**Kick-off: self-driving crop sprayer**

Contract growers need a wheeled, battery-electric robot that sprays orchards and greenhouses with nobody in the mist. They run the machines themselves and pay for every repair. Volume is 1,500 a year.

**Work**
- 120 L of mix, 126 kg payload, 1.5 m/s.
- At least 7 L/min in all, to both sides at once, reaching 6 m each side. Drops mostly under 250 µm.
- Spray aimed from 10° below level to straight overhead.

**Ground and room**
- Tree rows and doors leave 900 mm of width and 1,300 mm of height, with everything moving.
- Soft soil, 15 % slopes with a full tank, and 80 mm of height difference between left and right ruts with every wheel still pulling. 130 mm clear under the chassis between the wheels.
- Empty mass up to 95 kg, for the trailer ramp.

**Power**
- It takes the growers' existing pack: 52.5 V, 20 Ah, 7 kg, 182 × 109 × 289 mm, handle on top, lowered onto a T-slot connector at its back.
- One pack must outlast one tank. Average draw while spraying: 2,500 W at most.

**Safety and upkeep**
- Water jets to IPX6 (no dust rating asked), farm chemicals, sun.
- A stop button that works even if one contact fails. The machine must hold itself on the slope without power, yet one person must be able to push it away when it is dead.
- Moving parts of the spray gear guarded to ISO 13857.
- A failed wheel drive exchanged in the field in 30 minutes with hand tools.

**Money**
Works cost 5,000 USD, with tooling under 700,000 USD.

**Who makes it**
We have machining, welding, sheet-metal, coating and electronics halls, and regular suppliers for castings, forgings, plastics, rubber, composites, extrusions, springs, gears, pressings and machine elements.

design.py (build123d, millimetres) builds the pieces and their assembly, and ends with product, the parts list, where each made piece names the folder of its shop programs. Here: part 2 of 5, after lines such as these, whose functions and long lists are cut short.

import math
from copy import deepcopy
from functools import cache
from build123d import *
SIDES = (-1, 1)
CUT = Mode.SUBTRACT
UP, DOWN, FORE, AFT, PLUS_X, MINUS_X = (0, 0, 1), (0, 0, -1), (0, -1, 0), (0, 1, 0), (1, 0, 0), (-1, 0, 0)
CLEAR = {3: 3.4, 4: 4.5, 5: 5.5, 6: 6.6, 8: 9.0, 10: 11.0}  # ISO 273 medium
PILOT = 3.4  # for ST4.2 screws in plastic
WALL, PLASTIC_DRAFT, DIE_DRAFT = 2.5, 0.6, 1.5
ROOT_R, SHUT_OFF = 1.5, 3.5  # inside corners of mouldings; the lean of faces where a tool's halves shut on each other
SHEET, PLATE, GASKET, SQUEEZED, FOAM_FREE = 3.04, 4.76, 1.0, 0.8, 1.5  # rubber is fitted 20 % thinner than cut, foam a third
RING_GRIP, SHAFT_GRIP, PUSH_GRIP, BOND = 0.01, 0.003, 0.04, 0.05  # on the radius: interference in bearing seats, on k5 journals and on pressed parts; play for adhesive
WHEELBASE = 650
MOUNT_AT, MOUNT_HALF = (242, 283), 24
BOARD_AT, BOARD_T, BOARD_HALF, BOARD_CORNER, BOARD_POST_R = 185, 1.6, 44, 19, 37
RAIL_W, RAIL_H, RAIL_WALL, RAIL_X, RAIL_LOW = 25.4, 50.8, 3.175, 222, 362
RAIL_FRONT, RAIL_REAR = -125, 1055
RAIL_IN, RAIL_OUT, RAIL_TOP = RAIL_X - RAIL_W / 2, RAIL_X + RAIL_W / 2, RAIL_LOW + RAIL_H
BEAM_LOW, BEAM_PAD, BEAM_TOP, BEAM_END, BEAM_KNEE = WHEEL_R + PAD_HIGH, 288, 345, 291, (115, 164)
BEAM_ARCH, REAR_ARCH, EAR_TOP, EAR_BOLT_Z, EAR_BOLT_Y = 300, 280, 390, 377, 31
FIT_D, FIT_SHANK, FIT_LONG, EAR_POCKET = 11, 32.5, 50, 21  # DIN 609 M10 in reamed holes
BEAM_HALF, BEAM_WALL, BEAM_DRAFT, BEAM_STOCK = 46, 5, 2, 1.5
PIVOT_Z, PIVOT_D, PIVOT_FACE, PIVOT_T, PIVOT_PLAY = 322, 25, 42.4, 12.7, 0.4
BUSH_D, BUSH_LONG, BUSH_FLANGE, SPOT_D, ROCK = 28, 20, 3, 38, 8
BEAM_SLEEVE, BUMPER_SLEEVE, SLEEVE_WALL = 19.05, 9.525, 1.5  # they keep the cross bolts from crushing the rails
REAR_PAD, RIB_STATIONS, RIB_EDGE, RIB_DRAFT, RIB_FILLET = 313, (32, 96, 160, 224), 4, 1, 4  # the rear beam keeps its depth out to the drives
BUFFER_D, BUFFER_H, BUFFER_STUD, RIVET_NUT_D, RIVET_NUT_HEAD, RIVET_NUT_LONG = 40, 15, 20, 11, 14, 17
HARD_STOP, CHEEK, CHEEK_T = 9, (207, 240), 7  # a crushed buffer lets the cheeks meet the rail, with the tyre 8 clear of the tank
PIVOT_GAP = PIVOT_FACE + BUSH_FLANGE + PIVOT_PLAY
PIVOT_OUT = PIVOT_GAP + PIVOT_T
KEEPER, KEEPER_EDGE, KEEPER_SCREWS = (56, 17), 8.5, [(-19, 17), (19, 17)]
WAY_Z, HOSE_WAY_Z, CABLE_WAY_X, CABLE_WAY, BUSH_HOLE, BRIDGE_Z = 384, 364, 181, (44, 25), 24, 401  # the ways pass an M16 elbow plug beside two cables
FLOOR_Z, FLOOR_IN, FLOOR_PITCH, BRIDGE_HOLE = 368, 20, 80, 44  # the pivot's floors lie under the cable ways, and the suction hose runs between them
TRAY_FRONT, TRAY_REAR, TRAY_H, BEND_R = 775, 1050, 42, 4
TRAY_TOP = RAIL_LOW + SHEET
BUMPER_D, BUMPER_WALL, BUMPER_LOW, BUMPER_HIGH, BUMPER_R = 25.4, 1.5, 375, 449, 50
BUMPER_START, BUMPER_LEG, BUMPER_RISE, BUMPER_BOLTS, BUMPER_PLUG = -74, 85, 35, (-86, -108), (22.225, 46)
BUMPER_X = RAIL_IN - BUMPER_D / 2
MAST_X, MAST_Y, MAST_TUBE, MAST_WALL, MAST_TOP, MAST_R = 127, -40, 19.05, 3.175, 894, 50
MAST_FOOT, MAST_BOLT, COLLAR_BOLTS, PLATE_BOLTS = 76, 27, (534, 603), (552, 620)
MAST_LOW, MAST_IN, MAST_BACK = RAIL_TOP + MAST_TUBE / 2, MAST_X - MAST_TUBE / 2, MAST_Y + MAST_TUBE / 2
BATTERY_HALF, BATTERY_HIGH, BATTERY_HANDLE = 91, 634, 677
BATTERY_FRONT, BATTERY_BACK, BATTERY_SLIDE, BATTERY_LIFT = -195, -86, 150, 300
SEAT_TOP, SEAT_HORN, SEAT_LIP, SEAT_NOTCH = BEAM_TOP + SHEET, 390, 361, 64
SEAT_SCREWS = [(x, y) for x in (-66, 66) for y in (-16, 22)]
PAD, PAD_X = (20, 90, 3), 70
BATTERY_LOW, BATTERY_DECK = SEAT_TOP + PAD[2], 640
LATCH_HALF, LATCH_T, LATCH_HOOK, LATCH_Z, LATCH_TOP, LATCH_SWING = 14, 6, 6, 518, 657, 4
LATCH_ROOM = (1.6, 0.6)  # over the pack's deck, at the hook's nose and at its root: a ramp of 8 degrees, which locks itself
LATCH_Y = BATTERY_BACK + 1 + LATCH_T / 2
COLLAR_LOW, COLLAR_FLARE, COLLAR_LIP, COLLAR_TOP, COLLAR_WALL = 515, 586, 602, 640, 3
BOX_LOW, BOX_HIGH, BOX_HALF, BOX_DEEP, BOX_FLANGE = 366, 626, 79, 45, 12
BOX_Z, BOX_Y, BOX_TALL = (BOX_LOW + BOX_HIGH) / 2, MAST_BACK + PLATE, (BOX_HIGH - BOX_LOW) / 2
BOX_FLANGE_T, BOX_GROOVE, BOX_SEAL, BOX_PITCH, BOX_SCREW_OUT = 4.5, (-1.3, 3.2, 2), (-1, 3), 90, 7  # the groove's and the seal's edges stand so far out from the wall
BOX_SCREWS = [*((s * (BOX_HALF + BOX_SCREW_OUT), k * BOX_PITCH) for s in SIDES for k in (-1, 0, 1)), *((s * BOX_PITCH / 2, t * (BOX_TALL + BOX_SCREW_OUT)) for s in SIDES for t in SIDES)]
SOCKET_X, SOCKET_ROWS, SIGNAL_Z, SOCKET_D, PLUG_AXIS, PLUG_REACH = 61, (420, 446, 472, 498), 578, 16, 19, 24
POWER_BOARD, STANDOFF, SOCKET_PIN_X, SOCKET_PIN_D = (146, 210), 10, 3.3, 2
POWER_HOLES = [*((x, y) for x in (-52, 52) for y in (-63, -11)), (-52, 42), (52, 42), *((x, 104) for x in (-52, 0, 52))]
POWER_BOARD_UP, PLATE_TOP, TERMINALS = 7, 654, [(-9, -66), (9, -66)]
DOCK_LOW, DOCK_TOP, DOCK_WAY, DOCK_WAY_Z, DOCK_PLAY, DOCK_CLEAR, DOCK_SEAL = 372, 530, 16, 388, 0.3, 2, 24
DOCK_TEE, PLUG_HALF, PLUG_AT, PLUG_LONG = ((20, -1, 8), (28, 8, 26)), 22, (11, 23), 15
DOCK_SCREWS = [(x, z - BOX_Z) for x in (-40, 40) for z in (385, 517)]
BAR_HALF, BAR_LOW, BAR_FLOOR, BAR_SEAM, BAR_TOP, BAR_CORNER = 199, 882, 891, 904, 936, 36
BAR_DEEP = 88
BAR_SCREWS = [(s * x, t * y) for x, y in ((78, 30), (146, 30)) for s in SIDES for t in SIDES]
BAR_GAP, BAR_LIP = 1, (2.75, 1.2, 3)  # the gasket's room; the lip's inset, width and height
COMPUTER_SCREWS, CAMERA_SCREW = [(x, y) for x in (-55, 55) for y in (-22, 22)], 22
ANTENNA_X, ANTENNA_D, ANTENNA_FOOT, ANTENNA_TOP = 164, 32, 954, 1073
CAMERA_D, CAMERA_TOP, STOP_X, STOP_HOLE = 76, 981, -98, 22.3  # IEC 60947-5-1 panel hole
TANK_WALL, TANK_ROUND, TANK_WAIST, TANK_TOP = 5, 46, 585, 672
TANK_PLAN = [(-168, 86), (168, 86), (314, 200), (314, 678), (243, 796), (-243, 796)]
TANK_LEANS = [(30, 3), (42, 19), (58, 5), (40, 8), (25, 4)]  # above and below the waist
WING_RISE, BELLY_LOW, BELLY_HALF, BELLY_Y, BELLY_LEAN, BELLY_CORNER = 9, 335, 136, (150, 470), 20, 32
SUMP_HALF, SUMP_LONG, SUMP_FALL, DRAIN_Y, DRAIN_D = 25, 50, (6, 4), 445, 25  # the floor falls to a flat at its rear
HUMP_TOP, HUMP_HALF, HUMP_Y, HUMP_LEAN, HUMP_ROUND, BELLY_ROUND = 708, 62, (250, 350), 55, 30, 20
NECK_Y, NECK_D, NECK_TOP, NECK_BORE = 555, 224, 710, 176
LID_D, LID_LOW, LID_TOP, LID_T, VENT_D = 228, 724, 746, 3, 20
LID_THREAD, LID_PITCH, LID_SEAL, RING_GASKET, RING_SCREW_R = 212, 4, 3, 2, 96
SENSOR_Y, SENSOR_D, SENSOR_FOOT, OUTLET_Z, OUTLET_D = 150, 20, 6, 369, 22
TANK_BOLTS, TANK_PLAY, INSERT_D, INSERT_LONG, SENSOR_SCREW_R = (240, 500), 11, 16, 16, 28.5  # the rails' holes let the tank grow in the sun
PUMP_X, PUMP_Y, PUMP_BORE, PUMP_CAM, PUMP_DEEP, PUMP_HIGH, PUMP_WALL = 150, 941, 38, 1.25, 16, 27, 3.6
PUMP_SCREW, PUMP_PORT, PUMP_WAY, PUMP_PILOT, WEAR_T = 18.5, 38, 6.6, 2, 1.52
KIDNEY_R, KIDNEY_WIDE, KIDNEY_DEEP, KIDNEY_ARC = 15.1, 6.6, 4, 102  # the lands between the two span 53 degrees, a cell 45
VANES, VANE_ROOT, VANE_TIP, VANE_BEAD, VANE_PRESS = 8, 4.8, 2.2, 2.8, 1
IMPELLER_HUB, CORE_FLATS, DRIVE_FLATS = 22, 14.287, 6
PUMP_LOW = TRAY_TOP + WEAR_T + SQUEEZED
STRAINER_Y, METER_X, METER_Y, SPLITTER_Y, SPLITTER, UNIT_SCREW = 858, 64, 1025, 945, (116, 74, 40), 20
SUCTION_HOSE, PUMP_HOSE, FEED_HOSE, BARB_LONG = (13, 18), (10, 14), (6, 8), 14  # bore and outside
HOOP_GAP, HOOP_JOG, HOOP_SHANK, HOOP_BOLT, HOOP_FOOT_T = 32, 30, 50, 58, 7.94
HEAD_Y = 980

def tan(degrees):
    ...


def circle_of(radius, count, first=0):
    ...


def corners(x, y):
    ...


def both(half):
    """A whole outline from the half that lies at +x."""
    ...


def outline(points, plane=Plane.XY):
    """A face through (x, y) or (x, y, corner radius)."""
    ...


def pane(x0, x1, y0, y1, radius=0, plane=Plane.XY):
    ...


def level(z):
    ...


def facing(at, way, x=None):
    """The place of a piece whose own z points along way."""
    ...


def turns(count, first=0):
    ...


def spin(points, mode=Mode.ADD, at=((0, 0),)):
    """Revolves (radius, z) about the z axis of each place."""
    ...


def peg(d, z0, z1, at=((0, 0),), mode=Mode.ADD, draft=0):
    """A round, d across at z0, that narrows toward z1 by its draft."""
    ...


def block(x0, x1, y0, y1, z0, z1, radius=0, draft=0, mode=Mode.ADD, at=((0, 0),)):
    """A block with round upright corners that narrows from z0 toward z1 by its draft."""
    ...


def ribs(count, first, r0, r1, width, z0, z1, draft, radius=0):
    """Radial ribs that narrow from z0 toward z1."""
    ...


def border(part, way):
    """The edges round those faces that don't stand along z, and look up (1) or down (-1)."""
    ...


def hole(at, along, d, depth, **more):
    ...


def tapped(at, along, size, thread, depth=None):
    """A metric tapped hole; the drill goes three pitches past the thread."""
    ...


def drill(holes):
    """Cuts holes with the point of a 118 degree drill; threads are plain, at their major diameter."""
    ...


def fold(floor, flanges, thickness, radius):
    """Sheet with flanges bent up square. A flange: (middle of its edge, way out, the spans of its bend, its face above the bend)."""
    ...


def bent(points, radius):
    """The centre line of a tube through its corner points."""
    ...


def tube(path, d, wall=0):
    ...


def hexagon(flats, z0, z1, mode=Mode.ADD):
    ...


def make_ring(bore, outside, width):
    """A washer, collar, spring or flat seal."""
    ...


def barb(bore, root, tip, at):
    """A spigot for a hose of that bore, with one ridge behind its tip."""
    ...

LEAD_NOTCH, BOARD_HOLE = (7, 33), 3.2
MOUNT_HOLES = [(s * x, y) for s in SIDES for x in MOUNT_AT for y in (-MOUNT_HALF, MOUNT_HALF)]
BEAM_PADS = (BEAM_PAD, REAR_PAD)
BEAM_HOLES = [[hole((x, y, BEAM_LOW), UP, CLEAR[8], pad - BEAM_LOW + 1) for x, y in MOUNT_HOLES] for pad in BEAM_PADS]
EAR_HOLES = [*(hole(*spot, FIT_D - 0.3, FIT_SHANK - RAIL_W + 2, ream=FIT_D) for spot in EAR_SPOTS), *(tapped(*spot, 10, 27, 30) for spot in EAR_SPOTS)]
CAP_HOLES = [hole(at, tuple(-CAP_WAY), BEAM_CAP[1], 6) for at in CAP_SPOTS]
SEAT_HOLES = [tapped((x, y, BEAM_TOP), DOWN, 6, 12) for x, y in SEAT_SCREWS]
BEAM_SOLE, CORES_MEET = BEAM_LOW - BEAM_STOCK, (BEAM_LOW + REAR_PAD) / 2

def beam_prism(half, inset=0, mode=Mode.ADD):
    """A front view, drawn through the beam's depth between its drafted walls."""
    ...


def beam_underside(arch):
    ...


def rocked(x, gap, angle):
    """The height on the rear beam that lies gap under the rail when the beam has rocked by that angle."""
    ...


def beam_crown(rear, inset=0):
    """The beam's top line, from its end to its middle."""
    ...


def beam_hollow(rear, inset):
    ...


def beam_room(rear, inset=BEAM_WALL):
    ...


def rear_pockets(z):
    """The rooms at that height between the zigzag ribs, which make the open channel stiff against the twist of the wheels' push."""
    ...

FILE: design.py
def stop_cheeks():
    """They stand on the beam's walls, on both sides of the buffer."""
    start, end = CHEEK
    side = [(start - 22, rocked(start - 22, BUFFER_H + 2, ROCK)), (start, rocked(start, 0, HARD_STOP), 4), (end, rocked(end, 0, HARD_STOP), 4), (end + 16, REAR_PAD - 2)]
    with BuildPart() as part:
        for s in SIDES:
            extrude(outline([(s * x, *more) for x, *more in side], Plane.XZ), 60, both=True)
        beam_prism([(300, 260), (300, 399)], mode=Mode.INTERSECT)
        inner = BEAM_HALF - CHEEK_T - 3
        block(-300, 300, -inner, inner, REAR_PAD - 3, BEAM_TOP, 0, -BEAM_DRAFT, CUT)
    return part.part


@cache
def cast_beam(rear):
    arch, pad = REAR_ARCH if rear else BEAM_ARCH, BEAM_PADS[rear]
    with BuildPart() as room:
        if rear:
            for pocket in zip(rear_pockets(250), rear_pockets(BEAM_TOP)):
                loft(pocket, ruled=True)
            extrude(outline(both(beam_hollow(rear, BEAM_WALL)), Plane.XZ), 60, both=True, mode=Mode.INTERSECT)
            extrude(outline(both([(21, PIVOT_Z - 21, 20), (23, 360)]), Plane.XZ), 60, both=True, mode=CUT)
        else:
            add(beam_room(rear))
            for top, stations in ((BEAM_TOP, (66, 130, 190)), (pad, MOUNT_AT[:1])):
                block(-3.6, 3.6, -50, 50, top, 250, 0, 1.2, CUT, [(s * x, 0) for s in SIDES for x in stations])
            peg(13, BEAM_TOP, BEAM_TOP - 19, SEAT_SCREWS, CUT, BEAM_DRAFT)
        peg(18, pad, 250, MOUNT_HOLES, CUT, 1 if rear else BEAM_DRAFT)
    with BuildPart() as part:
        beam_prism([*beam_underside(arch), (BEAM_END, BEAM_SOLE), *beam_crown(rear)])
        if rear:
            add(stop_cheeks())
            peg(16, REAR_PAD, REAR_PAD + 3, corners(MOUNT_AT[0], MOUNT_HALF), CUT, -10)  # level seats for the screws
        else:
            for s in SIDES:
                foot, head = (pane(*sorted((s * (RAIL_IN - 2), s * x)), -w, w, plane=level(z)) for x, w, z in ((BEAM_END - 3, 3.6, BEAM_PAD - 1), (RAIL_IN + 2, 2.2, 354)))
                loft([foot, head], ruled=True)
            with BuildPart() as ears:
                for s in SIDES:
                    ear = [(s * 158, BEAM_TOP - 1), (s * (RAIL_IN + 2.5), BEAM_TOP - 1), (s * (RAIL_IN + 1), EAR_TOP), (s * 172, EAR_TOP, 8)]
                    extrude(outline(ear, Plane.XZ), 60, both=True)
                beam_prism([(300, 260), (300, 399)], mode=Mode.INTERSECT)
                block(-RAIL_IN + 10, RAIL_IN - 10, -EAR_POCKET, EAR_POCKET, BEAM_TOP - 1, EAR_TOP + 1, 3, -BEAM_DRAFT, CUT)
            add(ears.part)
        add(room.part, mode=CUT)
        if rear:
            for way in (FORE, AFT):
                peg(26.4, 50, 0, [facing((0, 0, PIVOT_Z), way)], CUT, 1.5)
            for mouth in (BEAM_SOLE, REAR_PAD):
                peg(6.9, mouth, CORES_MEET, MOUNT_HOLES, CUT, 1.5)
    return part.part


def make_front_beam():
    with BuildPart() as part:
        add(cast_beam(False))
        block(-300, 300, -60, 60, 250, BEAM_LOW, mode=CUT)
        for s in SIDES:
            block(*sorted((s * RAIL_IN, s * 240)), -60, 60, RAIL_LOW - 2, 400, mode=CUT)
        drill(BEAM_HOLES[0] + EAR_HOLES + SEAT_HOLES + CAP_HOLES)
    return part.part


def make_rear_beam():
    with BuildPart() as part:
        add(cast_beam(True))
        block(-300, 300, -60, 60, 250, BEAM_LOW, mode=CUT)
        ends = [facing((0, 0, PIVOT_Z), way) for way in (FORE, AFT)]
        peg(BUSH_D, -60, 60, ends[:1], CUT)
        peg(SPOT_D, PIVOT_FACE, 60, ends, CUT)
        drill(BEAM_HOLES[1])
    return part.part


RAIL_HOLES = [*(hole((-RAIL_W / 2, y, z - RAIL_LOW - RAIL_H / 2), PLUS_X, d, RAIL_W + 1) for d, z, ys in ((BEAM_SLEEVE, EAR_BOLT_Z, (-EAR_BOLT_Y, EAR_BOLT_Y)), (BUMPER_SLEEVE, BUMPER_LOW, BUMPER_BOLTS)) for y in ys),
              *(hole((0, y, RAIL_H / 2), DOWN, d, RAIL_H + 1) for d, ys in ((CLEAR[6], (MAST_Y - MAST_BOLT, MAST_Y + MAST_BOLT, HEAD_Y - HOOP_BOLT, HEAD_Y + HOOP_BOLT)), (TANK_PLAY, TANK_BOLTS)) for y in ys),
              hole((0, WHEELBASE, -RAIL_H / 2), UP, RIVET_NUT_D, 8, countersink=RIVET_NUT_HEAD)]
MAST_FOOT_HOLES = [hole((0, s * MAST_BOLT, MAST_TUBE / 2), DOWN, CLEAR[6], MAST_TUBE + 1) for s in SIDES]


def box_tube(w, h, wall, y0, y1):
    for inset, mode in ((0, Mode.ADD), (wall, CUT)):
        extrude(pane(inset - w / 2, w / 2 - inset, inset - h / 2, h / 2 - inset, plane=Plane.XZ.offset(-y1)), y1 - y0, mode=mode)


SLEEVE_HOLE = [hole((0, 0, RAIL_W), DOWN, FIT_D - 0.3, RAIL_W + 3, ream=FIT_D)]


def make_beam_sleeve():
    """The fitted bolt's shank runs through it into the beam's ear, and carries the axle's torque in shear."""
    return make_ring(FIT_D, BEAM_SLEEVE, RAIL_W)


def make_bumper_sleeve():
    return make_ring(BUMPER_SLEEVE - 2 * SLEEVE_WALL, BUMPER_SLEEVE, RAIL_W)


def make_rail():
    with BuildPart() as part:
        box_tube(RAIL_W, RAIL_H, RAIL_WALL, RAIL_FRONT, RAIL_REAR)
        drill(RAIL_HOLES)
    return part.part


PIVOT_HOLE = [hole((0, 0, PIVOT_T), DOWN, PIVOT_D - 0.5, PIVOT_T + 3, ream=PIVOT_D), *(tapped((x, y, PIVOT_T), DOWN, 6, PIVOT_T + 2, PIVOT_T + 3) for x, y in KEEPER_SCREWS)]


def flat_pivot_plate():
    low, top = RAIL_LOW + 2 - PIVOT_Z, RAIL_TOP - 5 - PIVOT_Z
    with BuildSketch() as sketch:
        add(outline(both([(22, -24, 20), (198, low, 30), (RAIL_IN, low), (RAIL_IN, top)])))
        with Locations((0, HOSE_WAY_Z - PIVOT_Z)):
            Circle(BUSH_HOLE / 2, mode=CUT)
        with Locations([(s * CABLE_WAY_X, WAY_Z - PIVOT_Z) for s in SIDES]):
            SlotOverall(*CABLE_WAY, mode=CUT)
    return sketch.sketch


def make_pivot_plate():
    with BuildPart() as part:
        extrude(flat_pivot_plate(), PIVOT_T)
        drill(PIVOT_HOLE)
    return part.part


PIVOT_START, PIVOT_END, KEEPER_SLOT = -PIVOT_OUT - 1.5, PIVOT_OUT + 10, (PIVOT_OUT - 0.15, PIVOT_OUT + PLATE + 0.15)
PIVOT_PROFILE = [(11.5, PIVOT_START), (PIVOT_D / 2 - 0.02, PIVOT_START + 1), (PIVOT_D / 2 - 0.02, PIVOT_END - 1), (11.5, PIVOT_END)]


def flat_pivot_bridge():
    with BuildSketch() as sketch:
        Rectangle(2 * RAIL_IN, 2 * PIVOT_GAP)
        with GridLocations(100, 1, 4, 1):
            Circle(BRIDGE_HOLE / 2, mode=CUT)
    return sketch.sketch


def make_pivot_bridge():
    """Joins the two pivot plates above the cable ways."""
    with BuildPart() as part:
        extrude(flat_pivot_bridge(), SHEET)
    return part.part


def flat_pivot_floor():
    with BuildSketch() as sketch:
        Rectangle(RAIL_IN - FLOOR_IN, 2 * PIVOT_GAP)
        with GridLocations(FLOOR_PITCH, 1, 2, 1):
            Circle(BRIDGE_HOLE / 2, mode=CUT)
    return sketch.sketch


def make_pivot_floor():
    """Closes the pivot plates and their bridge into a box out to the rail, which takes the rear wheels' push and its twist."""
    with BuildPart() as part:
        extrude(flat_pivot_floor(), SHEET)
    return part.part


def make_oval_grommet():
    """It is slit, and goes round the cables once their plugs are through."""
    with BuildPart() as part:
        for grow, long, mode in ((3, -1.5, Mode.ADD), (0.4, PIVOT_T, Mode.ADD), (-3, -1.5, CUT), (-3, PIVOT_T, CUT)):
            with BuildSketch():
                SlotOverall(*(size + grow for size in CABLE_WAY))
            extrude(amount=long, mode=mode)
        block(-0.15, 0.15, 0, CABLE_WAY[1], -2, PIVOT_T, mode=CUT)
    return part.part


def make_pivot_pin():
    with BuildPart() as part:
        spin([(0, PIVOT_START), *PIVOT_PROFILE, (0, PIVOT_END)])
        block(-PIVOT_D, PIVOT_D, KEEPER_EDGE - 0.1, PIVOT_D, *KEEPER_SLOT, mode=CUT)
    return part.part


def flat_keeper():
    wide, high = KEEPER
    with BuildSketch() as sketch:
        add(pane(-wide / 2, wide / 2, KEEPER_EDGE, KEEPER_EDGE + high, 3))
        with Locations(KEEPER_SCREWS):
            Circle(CLEAR[6] / 2, mode=CUT)
    return sketch.sketch


def make_pivot_keeper():
    """It lies in the pin's slot: the pin stands still, and the beam rocks on its bushes."""
    with BuildPart() as part:
        extrude(flat_keeper(), PLATE)
    return part.part


def make_bush():
    bore = PIVOT_D / 2 + 0.04 + PUSH_GRIP  # pressed in, it closes to 25.08
    with BuildPart() as part:
        spin([(bore, -BUSH_LONG), (BUSH_D / 2 - 0.5, -BUSH_LONG), (BUSH_D / 2 + PUSH_GRIP, 1 - BUSH_LONG), (BUSH_D / 2 + PUSH_GRIP, 0), (17.5, 0), (17.5, BUSH_FLANGE), (bore, BUSH_FLANGE)])
    return part.part


def make_buffer():
    """A full tank on twisted ground squeezes it by 2.2, a bump by 3.7."""
    with BuildPart() as part:
        spin([(0, -BUFFER_H), (BUFFER_D / 2, -BUFFER_H, 1.5), (BUFFER_D / 2, 0), (4, 0), (4, BUFFER_STUD), (0, BUFFER_STUD)])
    return part.part


def make_rivet_nut():
    """Its head lies flush, so that the buffer's plate seats on the rail."""
    r, head = RIVET_NUT_D / 2, RIVET_NUT_HEAD / 2
    with BuildPart() as part:
        spin([(4, 0), (head, 0), (r, head - r), (r, RIVET_NUT_LONG), (4, RIVET_NUT_LONG)])
    return part.part


PUMP_SCREWS = corners(PUMP_SCREW, PUMP_SCREW)
UNIT_SCREWS = [*((0, y + s * UNIT_SCREW) for y in (STRAINER_Y, SPLITTER_Y) for s in SIDES), *((side * METER_X + s * UNIT_SCREW, METER_Y) for side in SIDES for s in SIDES)]


def flat_tray():
    half, front, rear, high = RAIL_IN - SHEET - BEND_R, TRAY_FRONT, TRAY_REAR - SHEET - BEND_R, TRAY_H - SHEET - BEND_R
    with BuildSketch() as floor:
        add(outline(both([(half, front), (half, rear - 8), (half - 8, rear)])))
        with Locations([(s * PUMP_X + x, PUMP_Y + y) for s in SIDES for x, y in PUMP_SCREWS] + UNIT_SCREWS):
            Circle(CLEAR[4] / 2, mode=CUT)
        with Locations([(s * 90, SPLITTER_Y) for s in SIDES]):
            SlotOverall(50, 10, rotation=90, mode=CUT)  # drains
    side = (rear - 8 - front) / 2
    wall = lambda long: ([(-long, long)], outline([(-long, 0), (long, 0), (long, high, 6), (-long, high, 6)]))
    return floor.sketch, [*(((s * half, front + side), (s, 0, 0), *wall(side)) for s in SIDES), ((0, rear), AFT, *wall(half - 8))]


def make_pump_tray():
    with BuildPart() as part:
        fold(*flat_tray(), SHEET, BEND_R)
    return part.part


def bumper_points():
    knee = BUMPER_START - BUMPER_LEG
    half = [(BUMPER_X, BUMPER_START, BUMPER_LOW), (BUMPER_X, knee, BUMPER_LOW), (BUMPER_X, knee - (BUMPER_HIGH - BUMPER_LOW) / tan(BUMPER_RISE), BUMPER_HIGH)]
    return both(half)


BUMPER_HOLES = [hole((s * RAIL_IN, y, BUMPER_LOW), (-s, 0, 0), CLEAR[6], BUMPER_D + 1) for s in SIDES for y in BUMPER_BOLTS]


def make_bumper():
    with BuildPart() as part:
        add(tube(bent(bumper_points(), BUMPER_R), BUMPER_D, BUMPER_WALL))
        drill(BUMPER_HOLES)
    return part.part


PLUG_HOLES = [hole((BUMPER_PLUG[0] / 2, 0, BUMPER_START - y), MINUS_X, CLEAR[6], BUMPER_PLUG[0] + 1) for y in BUMPER_BOLTS]


def make_bumper_plug():
    """Fills the tube's end, so that the bolts clamp solid metal."""
    with BuildPart() as part:
        peg(BUMPER_PLUG[0], 0, BUMPER_PLUG[1])
        drill(PLUG_HOLES)
    return part.part


# Mast, battery cradle and power box

UPRIGHT_POINTS = [(0, 0, MAST_TOP), (0, 0, MAST_LOW), (RAIL_IN - MAST_X, 0, MAST_LOW)]
UPRIGHT_HOLES = [*(hole((MAST_TUBE / 2, 0, z), MINUS_X, CLEAR[5], MAST_TUBE + 1) for z in COLLAR_BOLTS), *(hole((0, MAST_TUBE / 2, z), FORE, CLEAR[5], MAST_TUBE + 1) for z in PLATE_BOLTS)]


def make_upright():
    with BuildPart() as part:
        with BuildSketch(level(MAST_TOP)):
            RectangleRounded(MAST_TUBE, MAST_TUBE, MAST_WALL + 0.5)
            RectangleRounded(MAST_TUBE - 2 * MAST_WALL, MAST_TUBE - 2 * MAST_WALL, 0.5, mode=CUT)
        sweep(path=bent(UPRIGHT_POINTS, MAST_R))
        drill(UPRIGHT_HOLES)
    return part.part


def make_mast_foot():
    with BuildPart() as part:
        block(-RAIL_W / 2, RAIL_W / 2, -MAST_FOOT / 2, MAST_FOOT / 2, -MAST_TUBE / 2, MAST_TUBE / 2)
        drill(MAST_FOOT_HOLES)
    return part.part


def flat_seat():
    half, front, rear, foot = BATTERY_HALF + 1 - BEND_R, BATTERY_FRONT - 1 + BEND_R, 34, SEAT_TOP + BEND_R
    horn, lip, side = SEAT_HORN - foot, SEAT_LIP - foot + 2, (rear - front - 5) / 2
    with BuildSketch() as floor:
        add(outline(both([(half - 5, front), (half, front + 5), (half, rear)])))
        with Locations(SEAT_SCREWS):
            Circle(CLEAR[6] / 2, mode=CUT)
        with Locations([(s * 35, (BATTERY_FRONT + BATTERY_BACK) / 2) for s in SIDES]):
            SlotOverall(56, 16, rotation=90, mode=CUT)  # drains
    face = outline(both([(half - 5, 0), (half - 5, 6), (half + 7, 9, 2), (half + 7, horn, 4), (SEAT_NOTCH + 4, horn, 16), (SEAT_NOTCH, lip, 3)]))
    cheek = lambda s: outline([(s * x, *p) for x, *p in [(-side, 0), (side, 0), (side, lip + 3, 3), (60 - side, lip + 3, 10), (30 - side, horn, 8), (-side, horn, 4)]])
    return floor.sketch, [*(((s * half, rear - side), (s, 0, 0), [(-side, side)], cheek(s)) for s in SIDES), ((0, front), FORE, [(5 - half, half - 5)], face)]


def make_battery_seat():
    with BuildPart() as part:
        fold(*flat_seat(), SHEET, BEND_R)
    return part.part


COLLAR_LEAN = 0.55
COLLAR_HOLES = [hole((s * MAST_IN, MAST_Y, z), (-s, 0, 0), CLEAR[5], COLLAR_WALL + 3) for s in SIDES for z in COLLAR_BOLTS]


def collar_body(inset):
    """The funnel round the battery, out to both uprights."""
    def section(z, flare):
        side, front, tab = BATTERY_HALF + 6 + flare - inset, BATTERY_FRONT - 5 - flare + inset, lambda y: MAST_IN - inset - (MAST_BACK - y) * tan(COLLAR_LEAN)
        wing = MAST_Y - 12 + inset
        return outline(both([(side - 5 + 0.6 * inset, front), (side, front + 5 - 0.6 * inset), (side + (wing - front - 5 + 0.6 * inset) * tan(1.5), wing, ROOT_R + 0.6 * inset),
                             (tab(wing), wing, ROOT_R + 0.6 * (COLLAR_WALL - inset)), (tab(0), 0)]), level(z))
    with BuildPart() as part:
        loft([section(COLLAR_LOW - 5, 0), section(COLLAR_FLARE, 0), section(COLLAR_LIP, 11), section(COLLAR_TOP + 5, 11)], ruled=True)
    return part.part


def collar_edges():
    """The side view, drawn across the machine: both edges close in toward the front."""
    nose, knee = BATTERY_FRONT - 22, MAST_Y - 14
    side_view = [(nose, COLLAR_LOW + 10), (MAST_BACK, COLLAR_LOW), (MAST_BACK, COLLAR_TOP), (knee, COLLAR_TOP - (MAST_BACK - knee) * tan(SHUT_OFF)), (nose, COLLAR_LIP + 1)]
    with BuildPart() as part:
        extrude(outline(side_view, Plane.YZ), 130, both=True)
    return part.part


@cache
def mould_battery_collar():
    with BuildPart() as part:
        add(collar_body(0))
        add(collar_body(COLLAR_WALL), mode=CUT)
        add(collar_edges(), mode=Mode.INTERSECT)
    return part.part


def make_battery_collar():
    with BuildPart() as part:
        add(mould_battery_collar())
        drill(COLLAR_HOLES)
    return part.part


# The power box and its plate: z runs aft, y up from the box's middle

PLATE_BOLT_HOLES = [(s * MAST_X, z - BOX_Z) for s in SIDES for z in PLATE_BOLTS]
PLATE_HOLES = [*(tapped((x, y, PLATE), DOWN, 4, PLATE + 1.5, PLATE + 2) for x, y in BOX_SCREWS + DOCK_SCREWS),
               *(hole((x, y, PLATE), DOWN, 4.2, PLATE + 3) for x, y in POWER_HOLES)]
POWER_SOCKETS = [(s * SOCKET_X, z - BOX_Z) for z in SOCKET_ROWS for s in SIDES if z < SOCKET_ROWS[-1] or s > 0]  # front drives, rear drives, heads, converter
SIGNAL_SOCKETS = [(s * SOCKET_X, SIGNAL_Z - BOX_Z) for s in SIDES]  # level sensor, mast


def flat_back_plate():
    wide, low, high = BOX_HALF + BOX_FLANGE, PLATE_BOLTS[0] - BOX_Z - 14, PLATE_BOLTS[1] - BOX_Z + 14
    with BuildSketch() as sketch:
        add(outline(both([(wide, -BOX_TALL - BOX_FLANGE, 10), (wide, low, 6), (MAST_X + 9, low, 6), (MAST_X + 9, high, 6), (wide - 4, high + 5, 3), (wide - 6, PLATE_TOP - BOX_Z, 5)])))
        with Locations((0, DOCK_WAY_Z - BOX_Z)):
            Circle(DOCK_WAY / 2, mode=CUT)
        with Locations(POWER_SOCKETS + SIGNAL_SOCKETS):
            Circle(SOCKET_D / 2 + 0.2, mode=CUT)
        with Locations(PLATE_BOLT_HOLES):
            Circle(CLEAR[5] / 2, mode=CUT)
    return sketch.sketch


def make_back_plate():
    with BuildPart() as part:
        extrude(flat_back_plate(), PLATE)
        drill(PLATE_HOLES)
    return part.part


def box_band(inner, outer):
    """A band round the box's mouth, between two distances out from its wall."""
    with BuildSketch() as sketch:
        for out, mode in ((outer, Mode.ADD), (inner, CUT)):
            RectangleRounded(2 * (BOX_HALF + out), 2 * (BOX_TALL + out), 8 + out, mode=mode)
    return sketch.sketch


def make_box_gasket():
    with BuildPart() as part:
        extrude(box_band(*BOX_SEAL), FOAM_FREE * BOX_GROOVE[2])
    return part.part


def box_body(inset):
    with BuildPart() as part:
        block(inset - BOX_HALF, BOX_HALF - inset, inset - BOX_TALL, BOX_TALL - inset, 0, BOX_DEEP - inset, 8 - inset, DIE_DRAFT)
        fillet(part.faces().sort_by(Axis.Z)[-1].edges(), 4.5 - inset)
    return part.part


def make_power_box():
    """A plain cover: every lead comes through the back plate. Its flange seats on the plate, and its groove sets the foam's squeeze."""
    inner, outer, deep = BOX_GROOVE
    with BuildPart() as part:
        add(box_body(0))
        block(-BOX_HALF - BOX_FLANGE, BOX_HALF + BOX_FLANGE, -BOX_TALL - BOX_FLANGE, BOX_TALL + BOX_FLANGE, 0, BOX_FLANGE_T, 10, DIE_DRAFT)
        fillet(part.edges(Select.NEW).filter_by_position(Axis.Z, BOX_FLANGE_T, BOX_FLANGE_T), ROOT_R)
        add(box_body(WALL), mode=CUT)
        extrude(box_band(inner, outer), deep, mode=CUT)
        peg(CLEAR[4], 0, BOX_FLANGE_T, BOX_SCREWS, CUT)
    return part.part


def make_box_socket():
    """Soldered under the power board; its flange seals on the plate's inner face, and it stands out toward the battery."""
    with BuildPart() as part:
        peg(20, 0, STANDOFF - PLATE)
        peg(SOCKET_D, -PLATE - 10, 0)
    return part.part


def make_power_board():
    wide, tall = POWER_BOARD
    with BuildPart() as part:
        block(-wide / 2, wide / 2, -tall / 2, tall / 2, 0, BOARD_T)
        peg(BOARD_HOLE, 0, BOARD_T, [(x, y - POWER_BOARD_UP) for x, y in POWER_HOLES], CUT)
        peg(SOCKET_PIN_D, 0, BOARD_T, [(x + s * SOCKET_PIN_X, y - POWER_BOARD_UP) for x, y in POWER_SOCKETS for s in SIDES], CUT)
    return part.part


def make_dock():
    """Its T-head runs in the battery's back and takes the plug from above; the leads go through the spigot into the box."""
    low, top, back = DOCK_LOW - BOX_Z, DOCK_TOP - BOX_Z, BATTERY_BACK - MAST_BACK
    with BuildPart() as part:
        block(-47, 47, low, top, 0, -4, 4)
        block(-32, 32, low, top, 0, back + DOCK_PLAY, 4)
        for half, start, end in DOCK_TEE:
            block(-half, half, low, top, back - start, back - end, 3)
        block(-PLUG_HALF - DOCK_PLAY, PLUG_HALF + DOCK_PLAY, top - PLUG_LONG - DOCK_CLEAR, top, back - PLUG_AT[0] + DOCK_PLAY, back - PLUG_AT[1] - DOCK_PLAY, mode=CUT)
        peg(DOCK_SEAL + 1, -SQUEEZED, 0, [(0, DOCK_WAY_Z - BOX_Z)], CUT)
        peg(DOCK_WAY - 0.4, -SQUEEZED, 8, [(0, DOCK_WAY_Z - BOX_Z)])
        peg(CLEAR[4], -4, 0, DOCK_SCREWS, CUT)
        block(-LATCH_HALF - 0.2, LATCH_HALF + 0.2, LATCH_Z - BOX_Z - 6, top, back + DOCK_PLAY, back + LATCH_T + 4, mode=CUT)
        peg(4.1, -LATCH_HALF - 8, LATCH_HALF + 8, [facing((0, LATCH_Z - BOX_Z, LATCH_Y - MAST_BACK), PLUS_X)], CUT)
    return part.part


def make_battery_latch():
    """The dock's sprung hook: the pack pushes it aside on its way down, and a thumb does to lift the pack. Its ramp takes up a pack that stands 1 high."""
    face, back, nose = LATCH_Y - LATCH_T / 2, LATCH_Y + LATCH_T / 2, BATTERY_BACK - LATCH_HOOK
    tip, root = (BATTERY_DECK + room for room in LATCH_ROOM)
    with BuildPart() as part:
        extrude(outline([(face, LATCH_Z - 5), (back, LATCH_Z - 5), (back, LATCH_TOP, 2), (face + 1, LATCH_TOP), (nose, tip + 1.5), (nose, tip), (face, root)], Plane.YZ), LATCH_HALF, both=True)
        peg(4, -LATCH_HALF - 7.8, LATCH_HALF + 7.8, [facing((0, LATCH_Y, LATCH_Z), PLUS_X)])
    return part.part


def make_seat_pad():
    wide, long, thick = PAD
    with BuildPart() as part:
        block(-wide / 2, wide / 2, -long / 2, long / 2, 0, thick)
    return part.part

# The battery keeps the machine's y and z


def make_battery():
    cap = BATTERY_HIGH - 22
    vents = []
    for column in range(12):
        x = (column - 5.5) * 9.6 + (column // 4 - 1) * 3
        z, long = 372 + column % 2 * 5, 3.2
        while z + long < 530:
            vents.append(Solid.make_box(3, 1.5, long, Plane((x - 1.5, BATTERY_FRONT, z))))
            z, long = z + long + 6, min(long * 1.35, 18)
    with BuildPart() as part:
        block(-BATTERY_HALF, BATTERY_HALF, BATTERY_FRONT, BATTERY_BACK, BATTERY_LOW, cap, 8)
        chamfer(part.faces().sort_by(Axis.Z)[0].edges(), 4)
        extrude(outline([(BATTERY_FRONT - 2, cap), (BATTERY_FRONT - 2, BATTERY_HIGH, 6), (BATTERY_FRONT + 33, 647, 10), (BATTERY_FRONT + 48, 647), (BATTERY_FRONT + 53, BATTERY_DECK), (BATTERY_BACK, BATTERY_DECK), (BATTERY_BACK, cap)], Plane.YZ), 69, both=True)
        block(-2, 2, BATTERY_FRONT + 3, BATTERY_FRONT + 43, BATTERY_HIGH, 650, mode=CUT, at=[(8.4 * k, 0) for k in range(-7, 8)])
        block(-60, 60, BATTERY_FRONT - 3, BATTERY_FRONT - 1, cap + 3, cap + 6, mode=CUT)
        for half, start, end in DOCK_TEE:
            block(-half - DOCK_PLAY, half + DOCK_PLAY, BATTERY_BACK - start + DOCK_PLAY, BATTERY_BACK - end - DOCK_PLAY, SEAT_TOP, DOCK_TOP + DOCK_CLEAR, mode=CUT)
        block(-PLUG_HALF, PLUG_HALF, BATTERY_BACK - PLUG_AT[1], BATTERY_BACK - PLUG_AT[0], DOCK_TOP + DOCK_CLEAR, DOCK_TOP - PLUG_LONG, 2, 3)
        add(vents, mode=CUT, clean=False)
    return part.part


def make_battery_guard():
    """The rubber frame on the pack's shoulders, with its handle."""
    cap = BATTERY_HIGH - 22
    with BuildPart() as part:
        for s in SIDES:
            block(*sorted((s * 69, s * (BATTERY_HALF + 7))), BATTERY_FRONT - 4, BATTERY_BACK - 22, cap, BATTERY_HIGH + 3, 6)
        fillet(part.edges().group_by(Axis.Z)[-1], 5)
        with BuildSketch(Plane.XZ.offset(28 - BATTERY_BACK)) as handle:
            with BuildLine():
                arch = ThreePointArc((-48, 654), (0, BATTERY_HANDLE), (48, 654))
                under = ThreePointArc((-44, 648), (0, BATTERY_HANDLE - 8), (44, 648))
                Polyline(arch @ 1, (86, 654), (86, BATTERY_HIGH), (76, BATTERY_HIGH), (76, 648), under @ 1)
                Polyline(arch @ 0, (-86, 654), (-86, BATTERY_HIGH), (-76, BATTERY_HIGH), (-76, 648), under @ 0)
            make_face()
        extrude(handle.sketch, 22)
        block(86, 95, BATTERY_BACK - 48, BATTERY_BACK - 30, BATTERY_HIGH - 4, 666, 2)  # the key at the handle's end
    return part.part


# Sensor bar: z keeps the machine's heights

ANTENNAS = [(s * ANTENNA_X, 0) for s in SIDES]
CAMERA_SCREWS = [(s * CAMERA_SCREW, 0) for s in SIDES]


def bar_block(inset, z0, z1, draft=2, mode=Mode.ADD):
    block(inset - BAR_HALF, BAR_HALF - inset, inset - BAR_DEEP / 2, BAR_DEEP / 2 - inset, z0, z1, BAR_CORNER - inset, draft, mode)


def bar_top_body(inset):
    with BuildPart() as part:
        bar_block(inset, BAR_SEAM + BAR_GAP, BAR_TOP - inset)
        fillet(part.faces().sort_by(Axis.Z)[-1].edges(), 4 - inset)
        spin([(0, BAR_TOP - 5), (28.5 - inset, BAR_TOP - 5), (27.5 - inset, ANTENNA_FOOT - inset, 6 - inset), (0, ANTENNA_FOOT - inset)], at=ANTENNAS)
        fillet(part.edges(Select.NEW), ROOT_R + inset)
    return part.part


def make_bar_top():
    with BuildPart() as part:
        add(bar_top_body(0))
        add(bar_top_body(WALL), mode=CUT)
        peg(8.4, BAR_TOP - 1, BAR_SEAM, BAR_SCREWS, draft=PLASTIC_DRAFT)
        fillet(part.edges(Select.NEW), ROOT_R / 2)
        block(-0.8, 0.8, 2 - BAR_DEEP / 2, BAR_DEEP / 2 - 2, BAR_TOP - 2, BAR_TOP - 14, 0, PLASTIC_DRAFT, at=[(STOP_X + s * 32, 0) for s in SIDES])  # ribs on both sides of the stop button
        fillet(part.edges(Select.NEW).filter_by(lambda e: e.length > 1.5), ROOT_R / 2)
        peg(PILOT + 0.1, BAR_SEAM, BAR_TOP - WALL, BAR_SCREWS, CUT, PLASTIC_DRAFT)
        for d, at in ((12.4, ANTENNAS), (STOP_HOLE, [(STOP_X, 0)]), (CLEAR[4], CAMERA_SCREWS), (12, [(0, 0)])):
            peg(d, BAR_TOP - 4, ANTENNA_FOOT + 1, at, CUT)
    return part.part


def bar_bottom_body(inset, side=0):
    """side: how much further its upright faces stand in."""
    with BuildPart() as part:
        bar_block(inset + side, BAR_SEAM, BAR_LOW - 2)
        keel = [(100, BAR_FLOOR + inset, 10), (112, BAR_LOW + inset, 10), (152, BAR_LOW + inset, 40), (BAR_HALF + 2, 898 + inset), (BAR_HALF + 2, BAR_SEAM + 1)]
        extrude(outline(both(keel), Plane.XZ), BAR_DEEP, both=True, mode=Mode.INTERSECT)
    return part.part


def make_bar_bottom():
    """Its lip locates the top, and backs the gasket."""
    inset, wide, high = BAR_LIP
    with BuildPart() as part:
        add(bar_bottom_body(0))
        bar_block(inset, BAR_SEAM, BAR_SEAM + high, 1)
        bar_block(inset + wide, BAR_SEAM, BAR_SEAM + high, -1, CUT)
        with BuildPart(mode=CUT) as room:
            add(bar_bottom_body(WALL, inset + wide - WALL))
            fillet(border(room, -1), ROOT_R)
        socket, masts = MAST_TUBE / 2 + 0.25, [(s * MAST_X, 0) for s in SIDES]
        block(-socket - WALL, socket + WALL, -socket - WALL, socket + WALL, BAR_LOW, MAST_TOP + 3, 2, PLASTIC_DRAFT, at=masts)
        fillet(part.edges(Select.NEW).filter_by_position(Axis.Z, BAR_LOW + 1, MAST_TOP), ROOT_R)
        block(-socket, socket, -socket, socket, BAR_LOW, MAST_TOP, 2, PLASTIC_DRAFT, CUT, masts)
        for foot, screws in ((BAR_FLOOR, BAR_SCREWS[:4]), (BAR_LOW, BAR_SCREWS[4:])):
            peg(14, foot, BAR_SEAM, screws, draft=1)
            fillet(part.edges(Select.NEW).filter_by_position(Axis.Z, foot + 2, BAR_SEAM - 1), ROOT_R / 2)
            peg(9, foot, BAR_SEAM - WALL, screws, CUT, 1)
        for d, at in ((CLEAR[4], BAR_SCREWS + COMPUTER_SCREWS), (CLEAR[6], masts), (26, [(0, 0)])):
            peg(d, BAR_FLOOR - 1, BAR_SEAM + 1, at, CUT)
    return part.part


def flat_bar_gasket():
    with BuildSketch() as sketch:
        for inset, mode in ((0, Mode.ADD), (BAR_LIP[0] - 0.05, CUT)):
            RectangleRounded(2 * (BAR_HALF - inset), BAR_DEEP - 2 * inset, BAR_CORNER - inset, mode=mode)
    return sketch.sketch


def make_bar_gasket():
    with BuildPart() as part:
        extrude(flat_bar_gasket(), FOAM_FREE * BAR_GAP)
    return part.part


def flat_computer_gasket():
    with BuildSketch() as sketch:
        RectangleRounded(132, 66, 7)
        Circle(14, mode=CUT)
        with Locations(COMPUTER_SCREWS):
            Circle(CLEAR[4] / 2, mode=CUT)
    return sketch.sketch


def make_computer_gasket():
    with BuildPart() as part:
        extrude(flat_computer_gasket(), GASKET)
    return part.part


ANTENNA_SEAL, CAMERA_SEAL = (18, 30), (56, 70)


def seal_groove(bore, outside):
    """Takes a flat gasket, which the part squeezes when it seats."""
    spin([(bore / 2 - 0.5, 0), (outside / 2 + 0.5, 0), (outside / 2 + 0.5, SQUEEZED), (bore / 2 - 0.5, SQUEEZED)], CUT)


def make_antenna():
    high = ANTENNA_TOP - ANTENNA_FOOT
    with BuildPart() as part:
        spin([(0, -11), (6, -11), (6, 0), (ANTENNA_D / 2 + 1.5, 0), (ANTENNA_D / 2, high, 3), (0, high)])
        seal_groove(*ANTENNA_SEAL)
    return part.part


def make_camera():
    high = CAMERA_TOP - BAR_TOP
    with BuildPart() as part:
        spin([(0, 0), (CAMERA_D / 2, 0), (CAMERA_D / 2, 8), (CAMERA_D / 2 - 1, 8), (CAMERA_D / 2 - 1, 13), (CAMERA_D / 2, 13), (CAMERA_D / 2, high, 3), (0, high)])
        peg(16, CAMERA_D / 2 - 2, CAMERA_D, [facing((0, 0, 28), FORE)], CUT)  # lens
        block(CAMERA_D / 2 - 4, CAMERA_D, -2.5, 2.5, 8.5, 12.5, mode=CUT, at=turns(20, 9))  # windows of the status lamp
        peg(4, 0, 9, CAMERA_SCREWS, CUT)
        seal_groove(*CAMERA_SEAL)
    return part.part


def make_computer():
    with BuildPart() as part:
        block(-68, 68, -36, 36, 0, -16, 8, 6)
        with BuildPart(mode=CUT):  # its lid's seam
            block(-70, 70, -38, 38, -5, -6)
            block(-66.5, 66.5, -34.5, 34.5, -5, -6, 6.5, mode=CUT)
        peg(6, -7.5, -17, [(x, s * 33) for x in (-50, 0, 50) for s in SIDES], CUT)  # recesses of the lid's screws
        block(-20, 56, -2, 2, -17, -13, mode=CUT, at=[(0, 12 * k) for k in range(-2, 3)])
        block(-66, -24, -26, 26, -14, -21, 4, 10)
        peg(13, 0, 30, [facing((-46, 14, -19), MINUS_X)])  # harness plug
        peg(4, -9, 0, COMPUTER_SCREWS, CUT)
    return part.part


def make_stop_body():
    with BuildPart() as part:
        spin([(0, -28), (10, -28), (10, -12), (11, -12), (11, 0), (13, 0), (13, 13), (6.1, 13), (6.1, 0), (0, 0)])
    return part.part


def make_stop_nut():
    with BuildPart() as part:
        hexagon(27, -5, 0)
        peg(22, -5, 0, mode=CUT)
    return part.part


STOP_TRAVEL = 3


def make_stop_button():
    with BuildPart() as part:
        spin([(0, STOP_TRAVEL), (6, STOP_TRAVEL), (6, 13 + STOP_TRAVEL), (13.5, 13 + STOP_TRAVEL), (15.5, 27, 2), (0, 28.5)])
    return part.part


# Tank: it keeps the machine's coordinates


TANK_FEET = [(s * RAIL_X, y) for s in SIDES for y in TANK_BOLTS]


def leaning(a, b, z, lean, way):
    """The facet through the level edge from a to b that leans in by that angle above (way 1) or below it."""
    out = Vector(b[1] - a[1], a[0] - b[0], 0).normalized()
    return Plane((*a, z), z_dir=out + Vector(0, 0, way * tan(lean)))


def faceted(z0, z1, facets, radius):
    """The core between two levels and behind its facets and their mirror images, rounded out by radius."""
    with BuildPart() as part:
        block(-500, 500, -200, 1100, z0, z1)
        for plane in facets:
            for s in SIDES if abs(plane.z_dir.X) > 1e-6 else (1,):
                flip = lambda v: (s * v.X, v.Y, v.Z)
                split(bisect_by=Plane(flip(plane.origin), z_dir=flip(plane.z_dir)), keep=Keep.BOTTOM)
    return part.part.solid().offset_3d([], radius, kind=Kind.ARC)


def frustum(half, ys, z, lean, way, corner=0):
    """corner: how much is cut off its two front corners."""
    plan = [(corner - half, ys[0]), (half - corner, ys[0]), (half, ys[0] + corner), (half, ys[1]), (-half, ys[1])]
    return [leaning(a, b, z, lean, way) for a, b in zip(plan, plan[1:]) if a != b]


@cache
def tank_body(inset):
    floor = RAIL_TOP + TANK_ROUND
    facets = [leaning(a, b, TANK_WAIST, lean, way) for a, b, leans in zip(TANK_PLAN, TANK_PLAN[1:], TANK_LEANS) for lean, way in zip(leans, (1, -1))]
    wing = Plane((RAIL_OUT + 1, 0, floor), z_dir=(tan(WING_RISE), 0, -1))
    arch = Plane((RAIL_OUT + 3, WHEELBASE, RAIL_TOP + 21), z_dir=(0.6, 0.25, -1)).offset(-TANK_ROUND)  # room for the rocking wheel
    belly, hump = BELLY_LOW + BELLY_ROUND, HUMP_TOP - HUMP_ROUND
    falls = [Plane((SUMP_HALF, 0, belly), z_dir=(tan(SUMP_FALL[0]), 0, -1)), Plane((0, BELLY_Y[1] - SUMP_LONG, belly), z_dir=(0, -tan(SUMP_FALL[1]), -1))]
    with BuildPart() as part:
        add(faceted(floor, TANK_TOP - TANK_ROUND, [*facets, wing, arch], TANK_ROUND - inset))
        add(faceted(belly, floor, [*frustum(BELLY_HALF, BELLY_Y, belly, BELLY_LEAN, -1, BELLY_CORNER), *falls], BELLY_ROUND - inset))
        add(faceted(hump - 34, hump, frustum(HUMP_HALF, HUMP_Y, hump, HUMP_LEAN, 1), HUMP_ROUND - inset))
        spin([(0, TANK_TOP - 20), (NECK_D / 2 - inset + 3, TANK_TOP - 20), (NECK_D / 2 - inset, NECK_TOP - inset, 7 - inset), (0, NECK_TOP - inset)], at=[(0, NECK_Y)])
        for z in (RAIL_TOP + inset, TANK_TOP - inset):
            flat = part.faces().filter_by(Plane.XY).filter_by_position(Axis.Z, z - 0.01, z + 0.01)[0]
            fillet([edge for wire in flat.inner_wires() for edge in wire.edges()], 8 + inset)
        r, top = INSERT_D / 2 + 1.1 * inset, RAIL_TOP + INSERT_LONG + inset
        root = [(r + inset, RAIL_TOP - 1), (r + inset, RAIL_TOP + inset), (r, RAIL_TOP + inset, 2)] if inset else [(r, RAIL_TOP - 1)]
        spin([(0, RAIL_TOP - 1), *root, (r, top, 2 + inset), (0, top)], CUT, TANK_FEET)  # the wall closes over the blind inserts
    return part.part


OUTLET_WAY = Vector(0, 1, -tan(BELLY_LEAN)).normalized()
OUTLET_AT = Vector(0, BELLY_Y[1] + (OUTLET_Z - BELLY_LOW - BELLY_ROUND) * tan(BELLY_LEAN), OUTLET_Z) + OUTLET_WAY * BELLY_ROUND
RING_SCREWS, SENSOR_SCREWS = circle_of(RING_SCREW_R, 8, 22.5), circle_of(SENSOR_SCREW_R, 3, 90)
TANK_HOLES = [*(hole((x, NECK_Y + y, NECK_TOP), DOWN, PILOT, 8) for x, y in RING_SCREWS), hole((0, DRAIN_Y, BELLY_LOW), UP, DRAIN_D, 8),
              *(hole((x, SENSOR_Y + y, TANK_TOP), DOWN, PILOT, 8) for x, y in SENSOR_SCREWS), hole((0, SENSOR_Y, TANK_TOP), DOWN, SENSOR_D, 10), hole(tuple(OUTLET_AT), tuple(-OUTLET_WAY), OUTLET_D, 8)]


def make_tank():
    with BuildPart() as part:
        add(tank_body(0))
        add(tank_body(TANK_WALL), mode=CUT)
        peg(NECK_BORE, NECK_TOP - 10, NECK_TOP + 1, [(0, NECK_Y)], CUT)
        drill(TANK_HOLES)
    return part.part


LID_HIGH, RING_LOW = LID_TOP - LID_T - LID_LOW, NECK_TOP + RING_GASKET
RING_HIGH = LID_TOP - LID_T - LID_SEAL - RING_LOW


def make_ring_gasket():
    with BuildPart() as part:
        add(make_ring(NECK_BORE, LID_THREAD, FOAM_FREE * RING_GASKET))
        peg(CLEAR[4], 0, FOAM_FREE * RING_GASKET, RING_SCREWS, CUT)
    return part.part


def make_lid_ring():
    r, shoulder = LID_THREAD / 2, LID_LOW - RING_LOW - 1
    with BuildPart() as part:
        spin([(NECK_BORE / 2, 0), (r + 4, 0), (r + 4, shoulder), (r, shoulder), (r, RING_HIGH), (NECK_BORE / 2, RING_HIGH)])
        peg(CLEAR[4], 0, LID_T, RING_SCREWS, CUT)
        peg(9, LID_T, RING_HIGH, RING_SCREWS, CUT)
    return part.part


def make_tank_lid():
    r = LID_THREAD / 2
    with BuildPart() as part:
        spin([(VENT_D / 2, LID_HIGH), (r, LID_HIGH), (r, 0), (LID_D / 2 - 2, 0), (LID_D / 2 - 3, LID_HIGH + LID_T, 4), (VENT_D / 2, LID_HIGH + LID_T)])
        ribs(12, 0, r + 1, LID_D / 2, 5, 0, LID_HIGH - 1, 1)
    return part.part


def make_breather():
    with BuildPart() as part:
        spin([(4, -9), (VENT_D / 2, -9), (VENT_D / 2, 0), (23, 0), (22, 8, 3), (0, 11), (0, 6), (4, 6)])
        peg(3, -25, 25, [facing((0, 0, 3), AFT)], CUT)
    return part.part


def make_basket():
    r = NECK_BORE / 2
    with BuildPart() as part:
        spin([(0, -120), (r - 20, -120), (r - 0.5, -6), (r - 0.5, 0), (r + 2, 0), (r + 2, 2), (r - 2, 2), (r - 2, -6), (r - 21, -118.5), (0, -118.5)])
        peg(14, -121, -117, circle_of(52, 14) + circle_of(28, 7), CUT)
    return part.part


def make_level_sensor():
    with BuildPart() as part:
        spin([(0, -TANK_WALL), (SENSOR_D / 2 - 0.1, -TANK_WALL), (SENSOR_D / 2 - 0.1, 0), (34, 0), (34, SENSOR_FOOT, 1), (24, SENSOR_FOOT), (24, 26, 3), (8, 26), (7, 40, 2), (0, 40)])
        peg(CLEAR[4], 0, SENSOR_FOOT, SENSOR_SCREWS, CUT)
    return part.part


def make_tank_insert():
    with BuildPart() as part:
        spin([(0, 0), (INSERT_D / 2, 0), (INSERT_D / 2, INSERT_LONG, 2), (0, INSERT_LONG)])
        peg(8, 0, INSERT_LONG - 1.5, mode=CUT)
    return part.part


OUTLET_LONG, DRAIN_THREAD, DRAIN_PITCH, DRAIN_LONG = 4 + BARB_LONG, 26.44, 1.814, 15  # G3/4


def make_outlet():
    with BuildPart() as part:
        spin([(0, -TANK_WALL), (OUTLET_D / 2, -TANK_WALL), (OUTLET_D / 2, 0), (14, 0), (14, 4), (0, 4)])
        barb(SUCTION_HOSE[0], 4, OUTLET_LONG, [(0, 0)])
        peg(10, -TANK_WALL, OUTLET_LONG, mode=CUT)
    return part.part


def make_drain():
    """Its mouth is flush with the lowest place of the floor."""
    with BuildPart() as part:
        spin([(9, -TANK_WALL), (DRAIN_D / 2, -TANK_WALL), (DRAIN_D / 2, 0), (19, 0), (19, 4), (DRAIN_THREAD / 2, 4), (DRAIN_THREAD / 2, DRAIN_LONG), (9, DRAIN_LONG)])
    return part.part


def make_drain_cap():
    with BuildPart() as part:
        peg(32, 5, DRAIN_LONG + 4)
        ribs(6, 0, 15, 19, 4, 5, DRAIN_LONG + 4, 0, 1)
        peg(DRAIN_THREAD, 5, DRAIN_LONG + SQUEEZED, mode=CUT)
    return part.part


# Pumps: z runs up from the gasket; the bore stands off the shaft, and bends the vanes on one side

PUMP_PORT_Z, PUMP_SEAL, UNIT_PORT, METER_HIGH = PUMP_DEEP / 2, (8, 16, 5), 40, 44
LINE_HIGH = PUMP_LOW + PUMP_PORT_Z - TRAY_TOP


def pump_kidneys(grow=0):
    """A groove in the chamber's ceiling over each port: it keeps a cell open to that port for as long as the cell grows or shrinks."""
    with BuildPart() as part:
        for port in (90, 270):
            with BuildSketch(level(PUMP_DEEP - 1)):
                with BuildLine(mode=Mode.PRIVATE) as middle:
                    CenterArc((PUMP_CAM, 0), KIDNEY_R, port - KIDNEY_ARC / 2, KIDNEY_ARC)
                SlotArc(middle.edge(), KIDNEY_WIDE + 2 * grow)
            extrude(amount=1 + KIDNEY_DEEP + grow, dir=UP, taper=1)
    return part.part


def make_pump_body():
    wide, ports = PUMP_BORE + 2 * PUMP_WALL, [facing((0, 0, PUMP_PORT_Z), way) for way in (FORE, AFT)]
    with BuildPart() as part:
        for end, post in ((0, 0), (PUMP_DEEP + 3, PUMP_HIGH)):
            peg(wide, PUMP_PORT_Z, end, [(PUMP_CAM, 0)], draft=1)
            peg(10, PUMP_PORT_Z, post, PUMP_SCREWS, draft=1)
            ribs(4, 45, 19, 25, 3, PUMP_PORT_Z, end, 1)
        peg(22, PUMP_DEEP, PUMP_HIGH, draft=1)
        add(pump_kidneys(2.8))
        barb(PUMP_HOSE[0], 15, PUMP_PORT, ports)
        peg(PUMP_BORE, 0, PUMP_DEEP, [(PUMP_CAM, 0)], CUT, PLASTIC_DRAFT)
        add(pump_kidneys(), mode=CUT)
        peg(10, 0, PUMP_HIGH, mode=CUT)
        peg(PUMP_SEAL[1], PUMP_DEEP + 3, PUMP_HIGH, mode=CUT)
        block(-12, 12, -1.5, 1.5, PUMP_HIGH, PUMP_HIGH - PUMP_PILOT - 1, 0, 1, CUT)  # a leak at the seal drains here
        peg(PUMP_WAY, PUMP_PORT, 10, ports, CUT, PLASTIC_DRAFT)
        for end in (0, PUMP_HIGH):
            peg(4.9, end, PUMP_PORT_Z, PUMP_SCREWS, CUT, PLASTIC_DRAFT)
    return part.part


def flat_wear_plate(bore=0):
    with BuildSketch() as sketch:
        RectangleRounded(2 * PUMP_SCREW + 13, 2 * PUMP_SCREW + 13, 6)
        with Locations(PUMP_SCREWS):
            Circle(CLEAR[4] / 2, mode=CUT)
        if bore:
            with Locations((PUMP_CAM, 0)):
                Circle(bore / 2, mode=CUT)
    return sketch.sketch


def make_wear_plate():
    with BuildPart() as part:
        extrude(flat_wear_plate(), WEAR_T)
    return part.part


def make_pump_gasket():
    with BuildPart() as part:
        extrude(flat_wear_plate(PUMP_BORE + 1), GASKET)
    return part.part


IMPELLER_HIGH, CORE_SHORT = PUMP_DEEP + SQUEEZED, 0.5


def make_impeller():
    """Its vanes are drawn straight; fitted, they trail, pressed in 1 on the wide side and 3.5 on the narrow. It sweeps 5 cm3 a turn."""
    root, bead = IMPELLER_HUB / 2 - 1, PUMP_BORE / 2 + PUMP_CAM + VANE_PRESS - VANE_BEAD / 2
    vane = outline([(root, -VANE_ROOT / 2), (bead, -VANE_TIP / 2), (bead, VANE_TIP / 2), (root, VANE_ROOT / 2)])
    with BuildPart() as part:
        with BuildSketch():
            Circle(IMPELLER_HUB / 2)
            with PolarLocations(0, VANES, 180 / VANES):
                add(vane)
            with PolarLocations(bead, VANES, 180 / VANES):
                Circle(VANE_BEAD / 2)
        extrude(amount=IMPELLER_HIGH)
        hexagon(CORE_FLATS, 0, IMPELLER_HIGH, CUT)
    return part.part


CORE_LONG, CORE_BORE = IMPELLER_HIGH - 2 * CORE_SHORT, DRIVE_FLATS - 0.02


def make_impeller_core():
    """The rubber is cured onto it; it is pressed lightly onto the shaft's hexagon, up to its shoulder."""
    with BuildPart() as part:
        hexagon(CORE_FLATS, 0, CORE_LONG)
        hexagon(CORE_BORE, 0, CORE_LONG, CUT)
    return part.part


def make_pump_motor():
    """Its pilot enters the body's seal bore."""
    with BuildPart() as part:
        block(-24, 24, -24, 24, 0, 8, 5)
        peg(PUMP_SEAL[1] - 0.06, -PUMP_PILOT, 0)
        spin([(0, 8), (21, 8), (21, 76, 4), (0, 76)])
        peg(26.4, 6, 66, mode=CUT)
        peg(8.1, -PUMP_PILOT, 6, mode=CUT)
        peg(4, 0, 8, PUMP_SCREWS, CUT)
    return part.part


def make_pump_rotor():
    shoulder = PUMP_DEEP - CORE_SHORT - PUMP_HIGH
    with BuildPart() as part:
        hexagon(DRIVE_FLATS, 0.5 - PUMP_HIGH, shoulder)
        peg(8, shoulder, 7)
        peg(26, 6.1, 65.9)
    return part.part


UNIT_HOLES = [(0, s * UNIT_SCREW) for s in SIDES]


def make_strainer():
    """Suction strainer: in at the front, out to both sides."""
    with BuildPart() as part:
        block(-14, 14, -26, 26, 0, 8, 6)
        spin([(0, 8), (20, 8), (20, 30), (23, 30), (23, 38), (20, 38), (18, 72, 8), (0, 72)])
        for (bore, _), ports in ((SUCTION_HOSE, [facing((0, 0, 18), FORE)]), (PUMP_HOSE, [facing((0, 0, LINE_HIGH), way) for way in (PLUS_X, MINUS_X)])):
            barb(bore, 0, UNIT_PORT, ports)
            peg(bore - 3, 0, UNIT_PORT, ports, CUT)
        peg(4, 0, 8, UNIT_HOLES, CUT)
    return part.part


def make_flow_meter():
    """Flow meter with its anti-drip valve: in by the barb, out at the top by a push-in fitting that swivels."""
    with BuildPart() as part:
        block(-14, 14, -26, 26, 0, 34, 5)
        inlet = [facing((0, 0, LINE_HIGH), FORE)]
        barb(PUMP_HOSE[0], 0, UNIT_PORT, inlet)
        peg(14, 34, METER_HIGH)
        peg(FEED_HOSE[0], -3, UNIT_PORT, inlet, CUT)
        peg(FEED_HOSE[0], LINE_HIGH, METER_HIGH, mode=CUT)
        peg(FEED_HOSE[1], METER_HIGH - 12, METER_HIGH, mode=CUT)
        peg(4, 0, 8, UNIT_HOLES, CUT)
    return part.part


def make_splitter():
    wide, deep, high = SPLITTER
    with BuildPart() as part:
        block(-wide / 2, wide / 2, -deep / 2, deep / 2, 0, high, 6, 3)
        peg(4, 0, 8, UNIT_HOLES, CUT)
    return part.part


# Head stand

HOOP_FOOT_Z = RAIL_TOP + HOOP_FOOT_T
HOOP_FOOT_HOLES = [hole((0, s * y, HOOP_FOOT_T), DOWN, CLEAR[6], HOOP_FOOT_T + 1) for s in SIDES for y in (HOOP_BOLT, HOOP_GAP)]  # for the bolts, and to vent the tubes
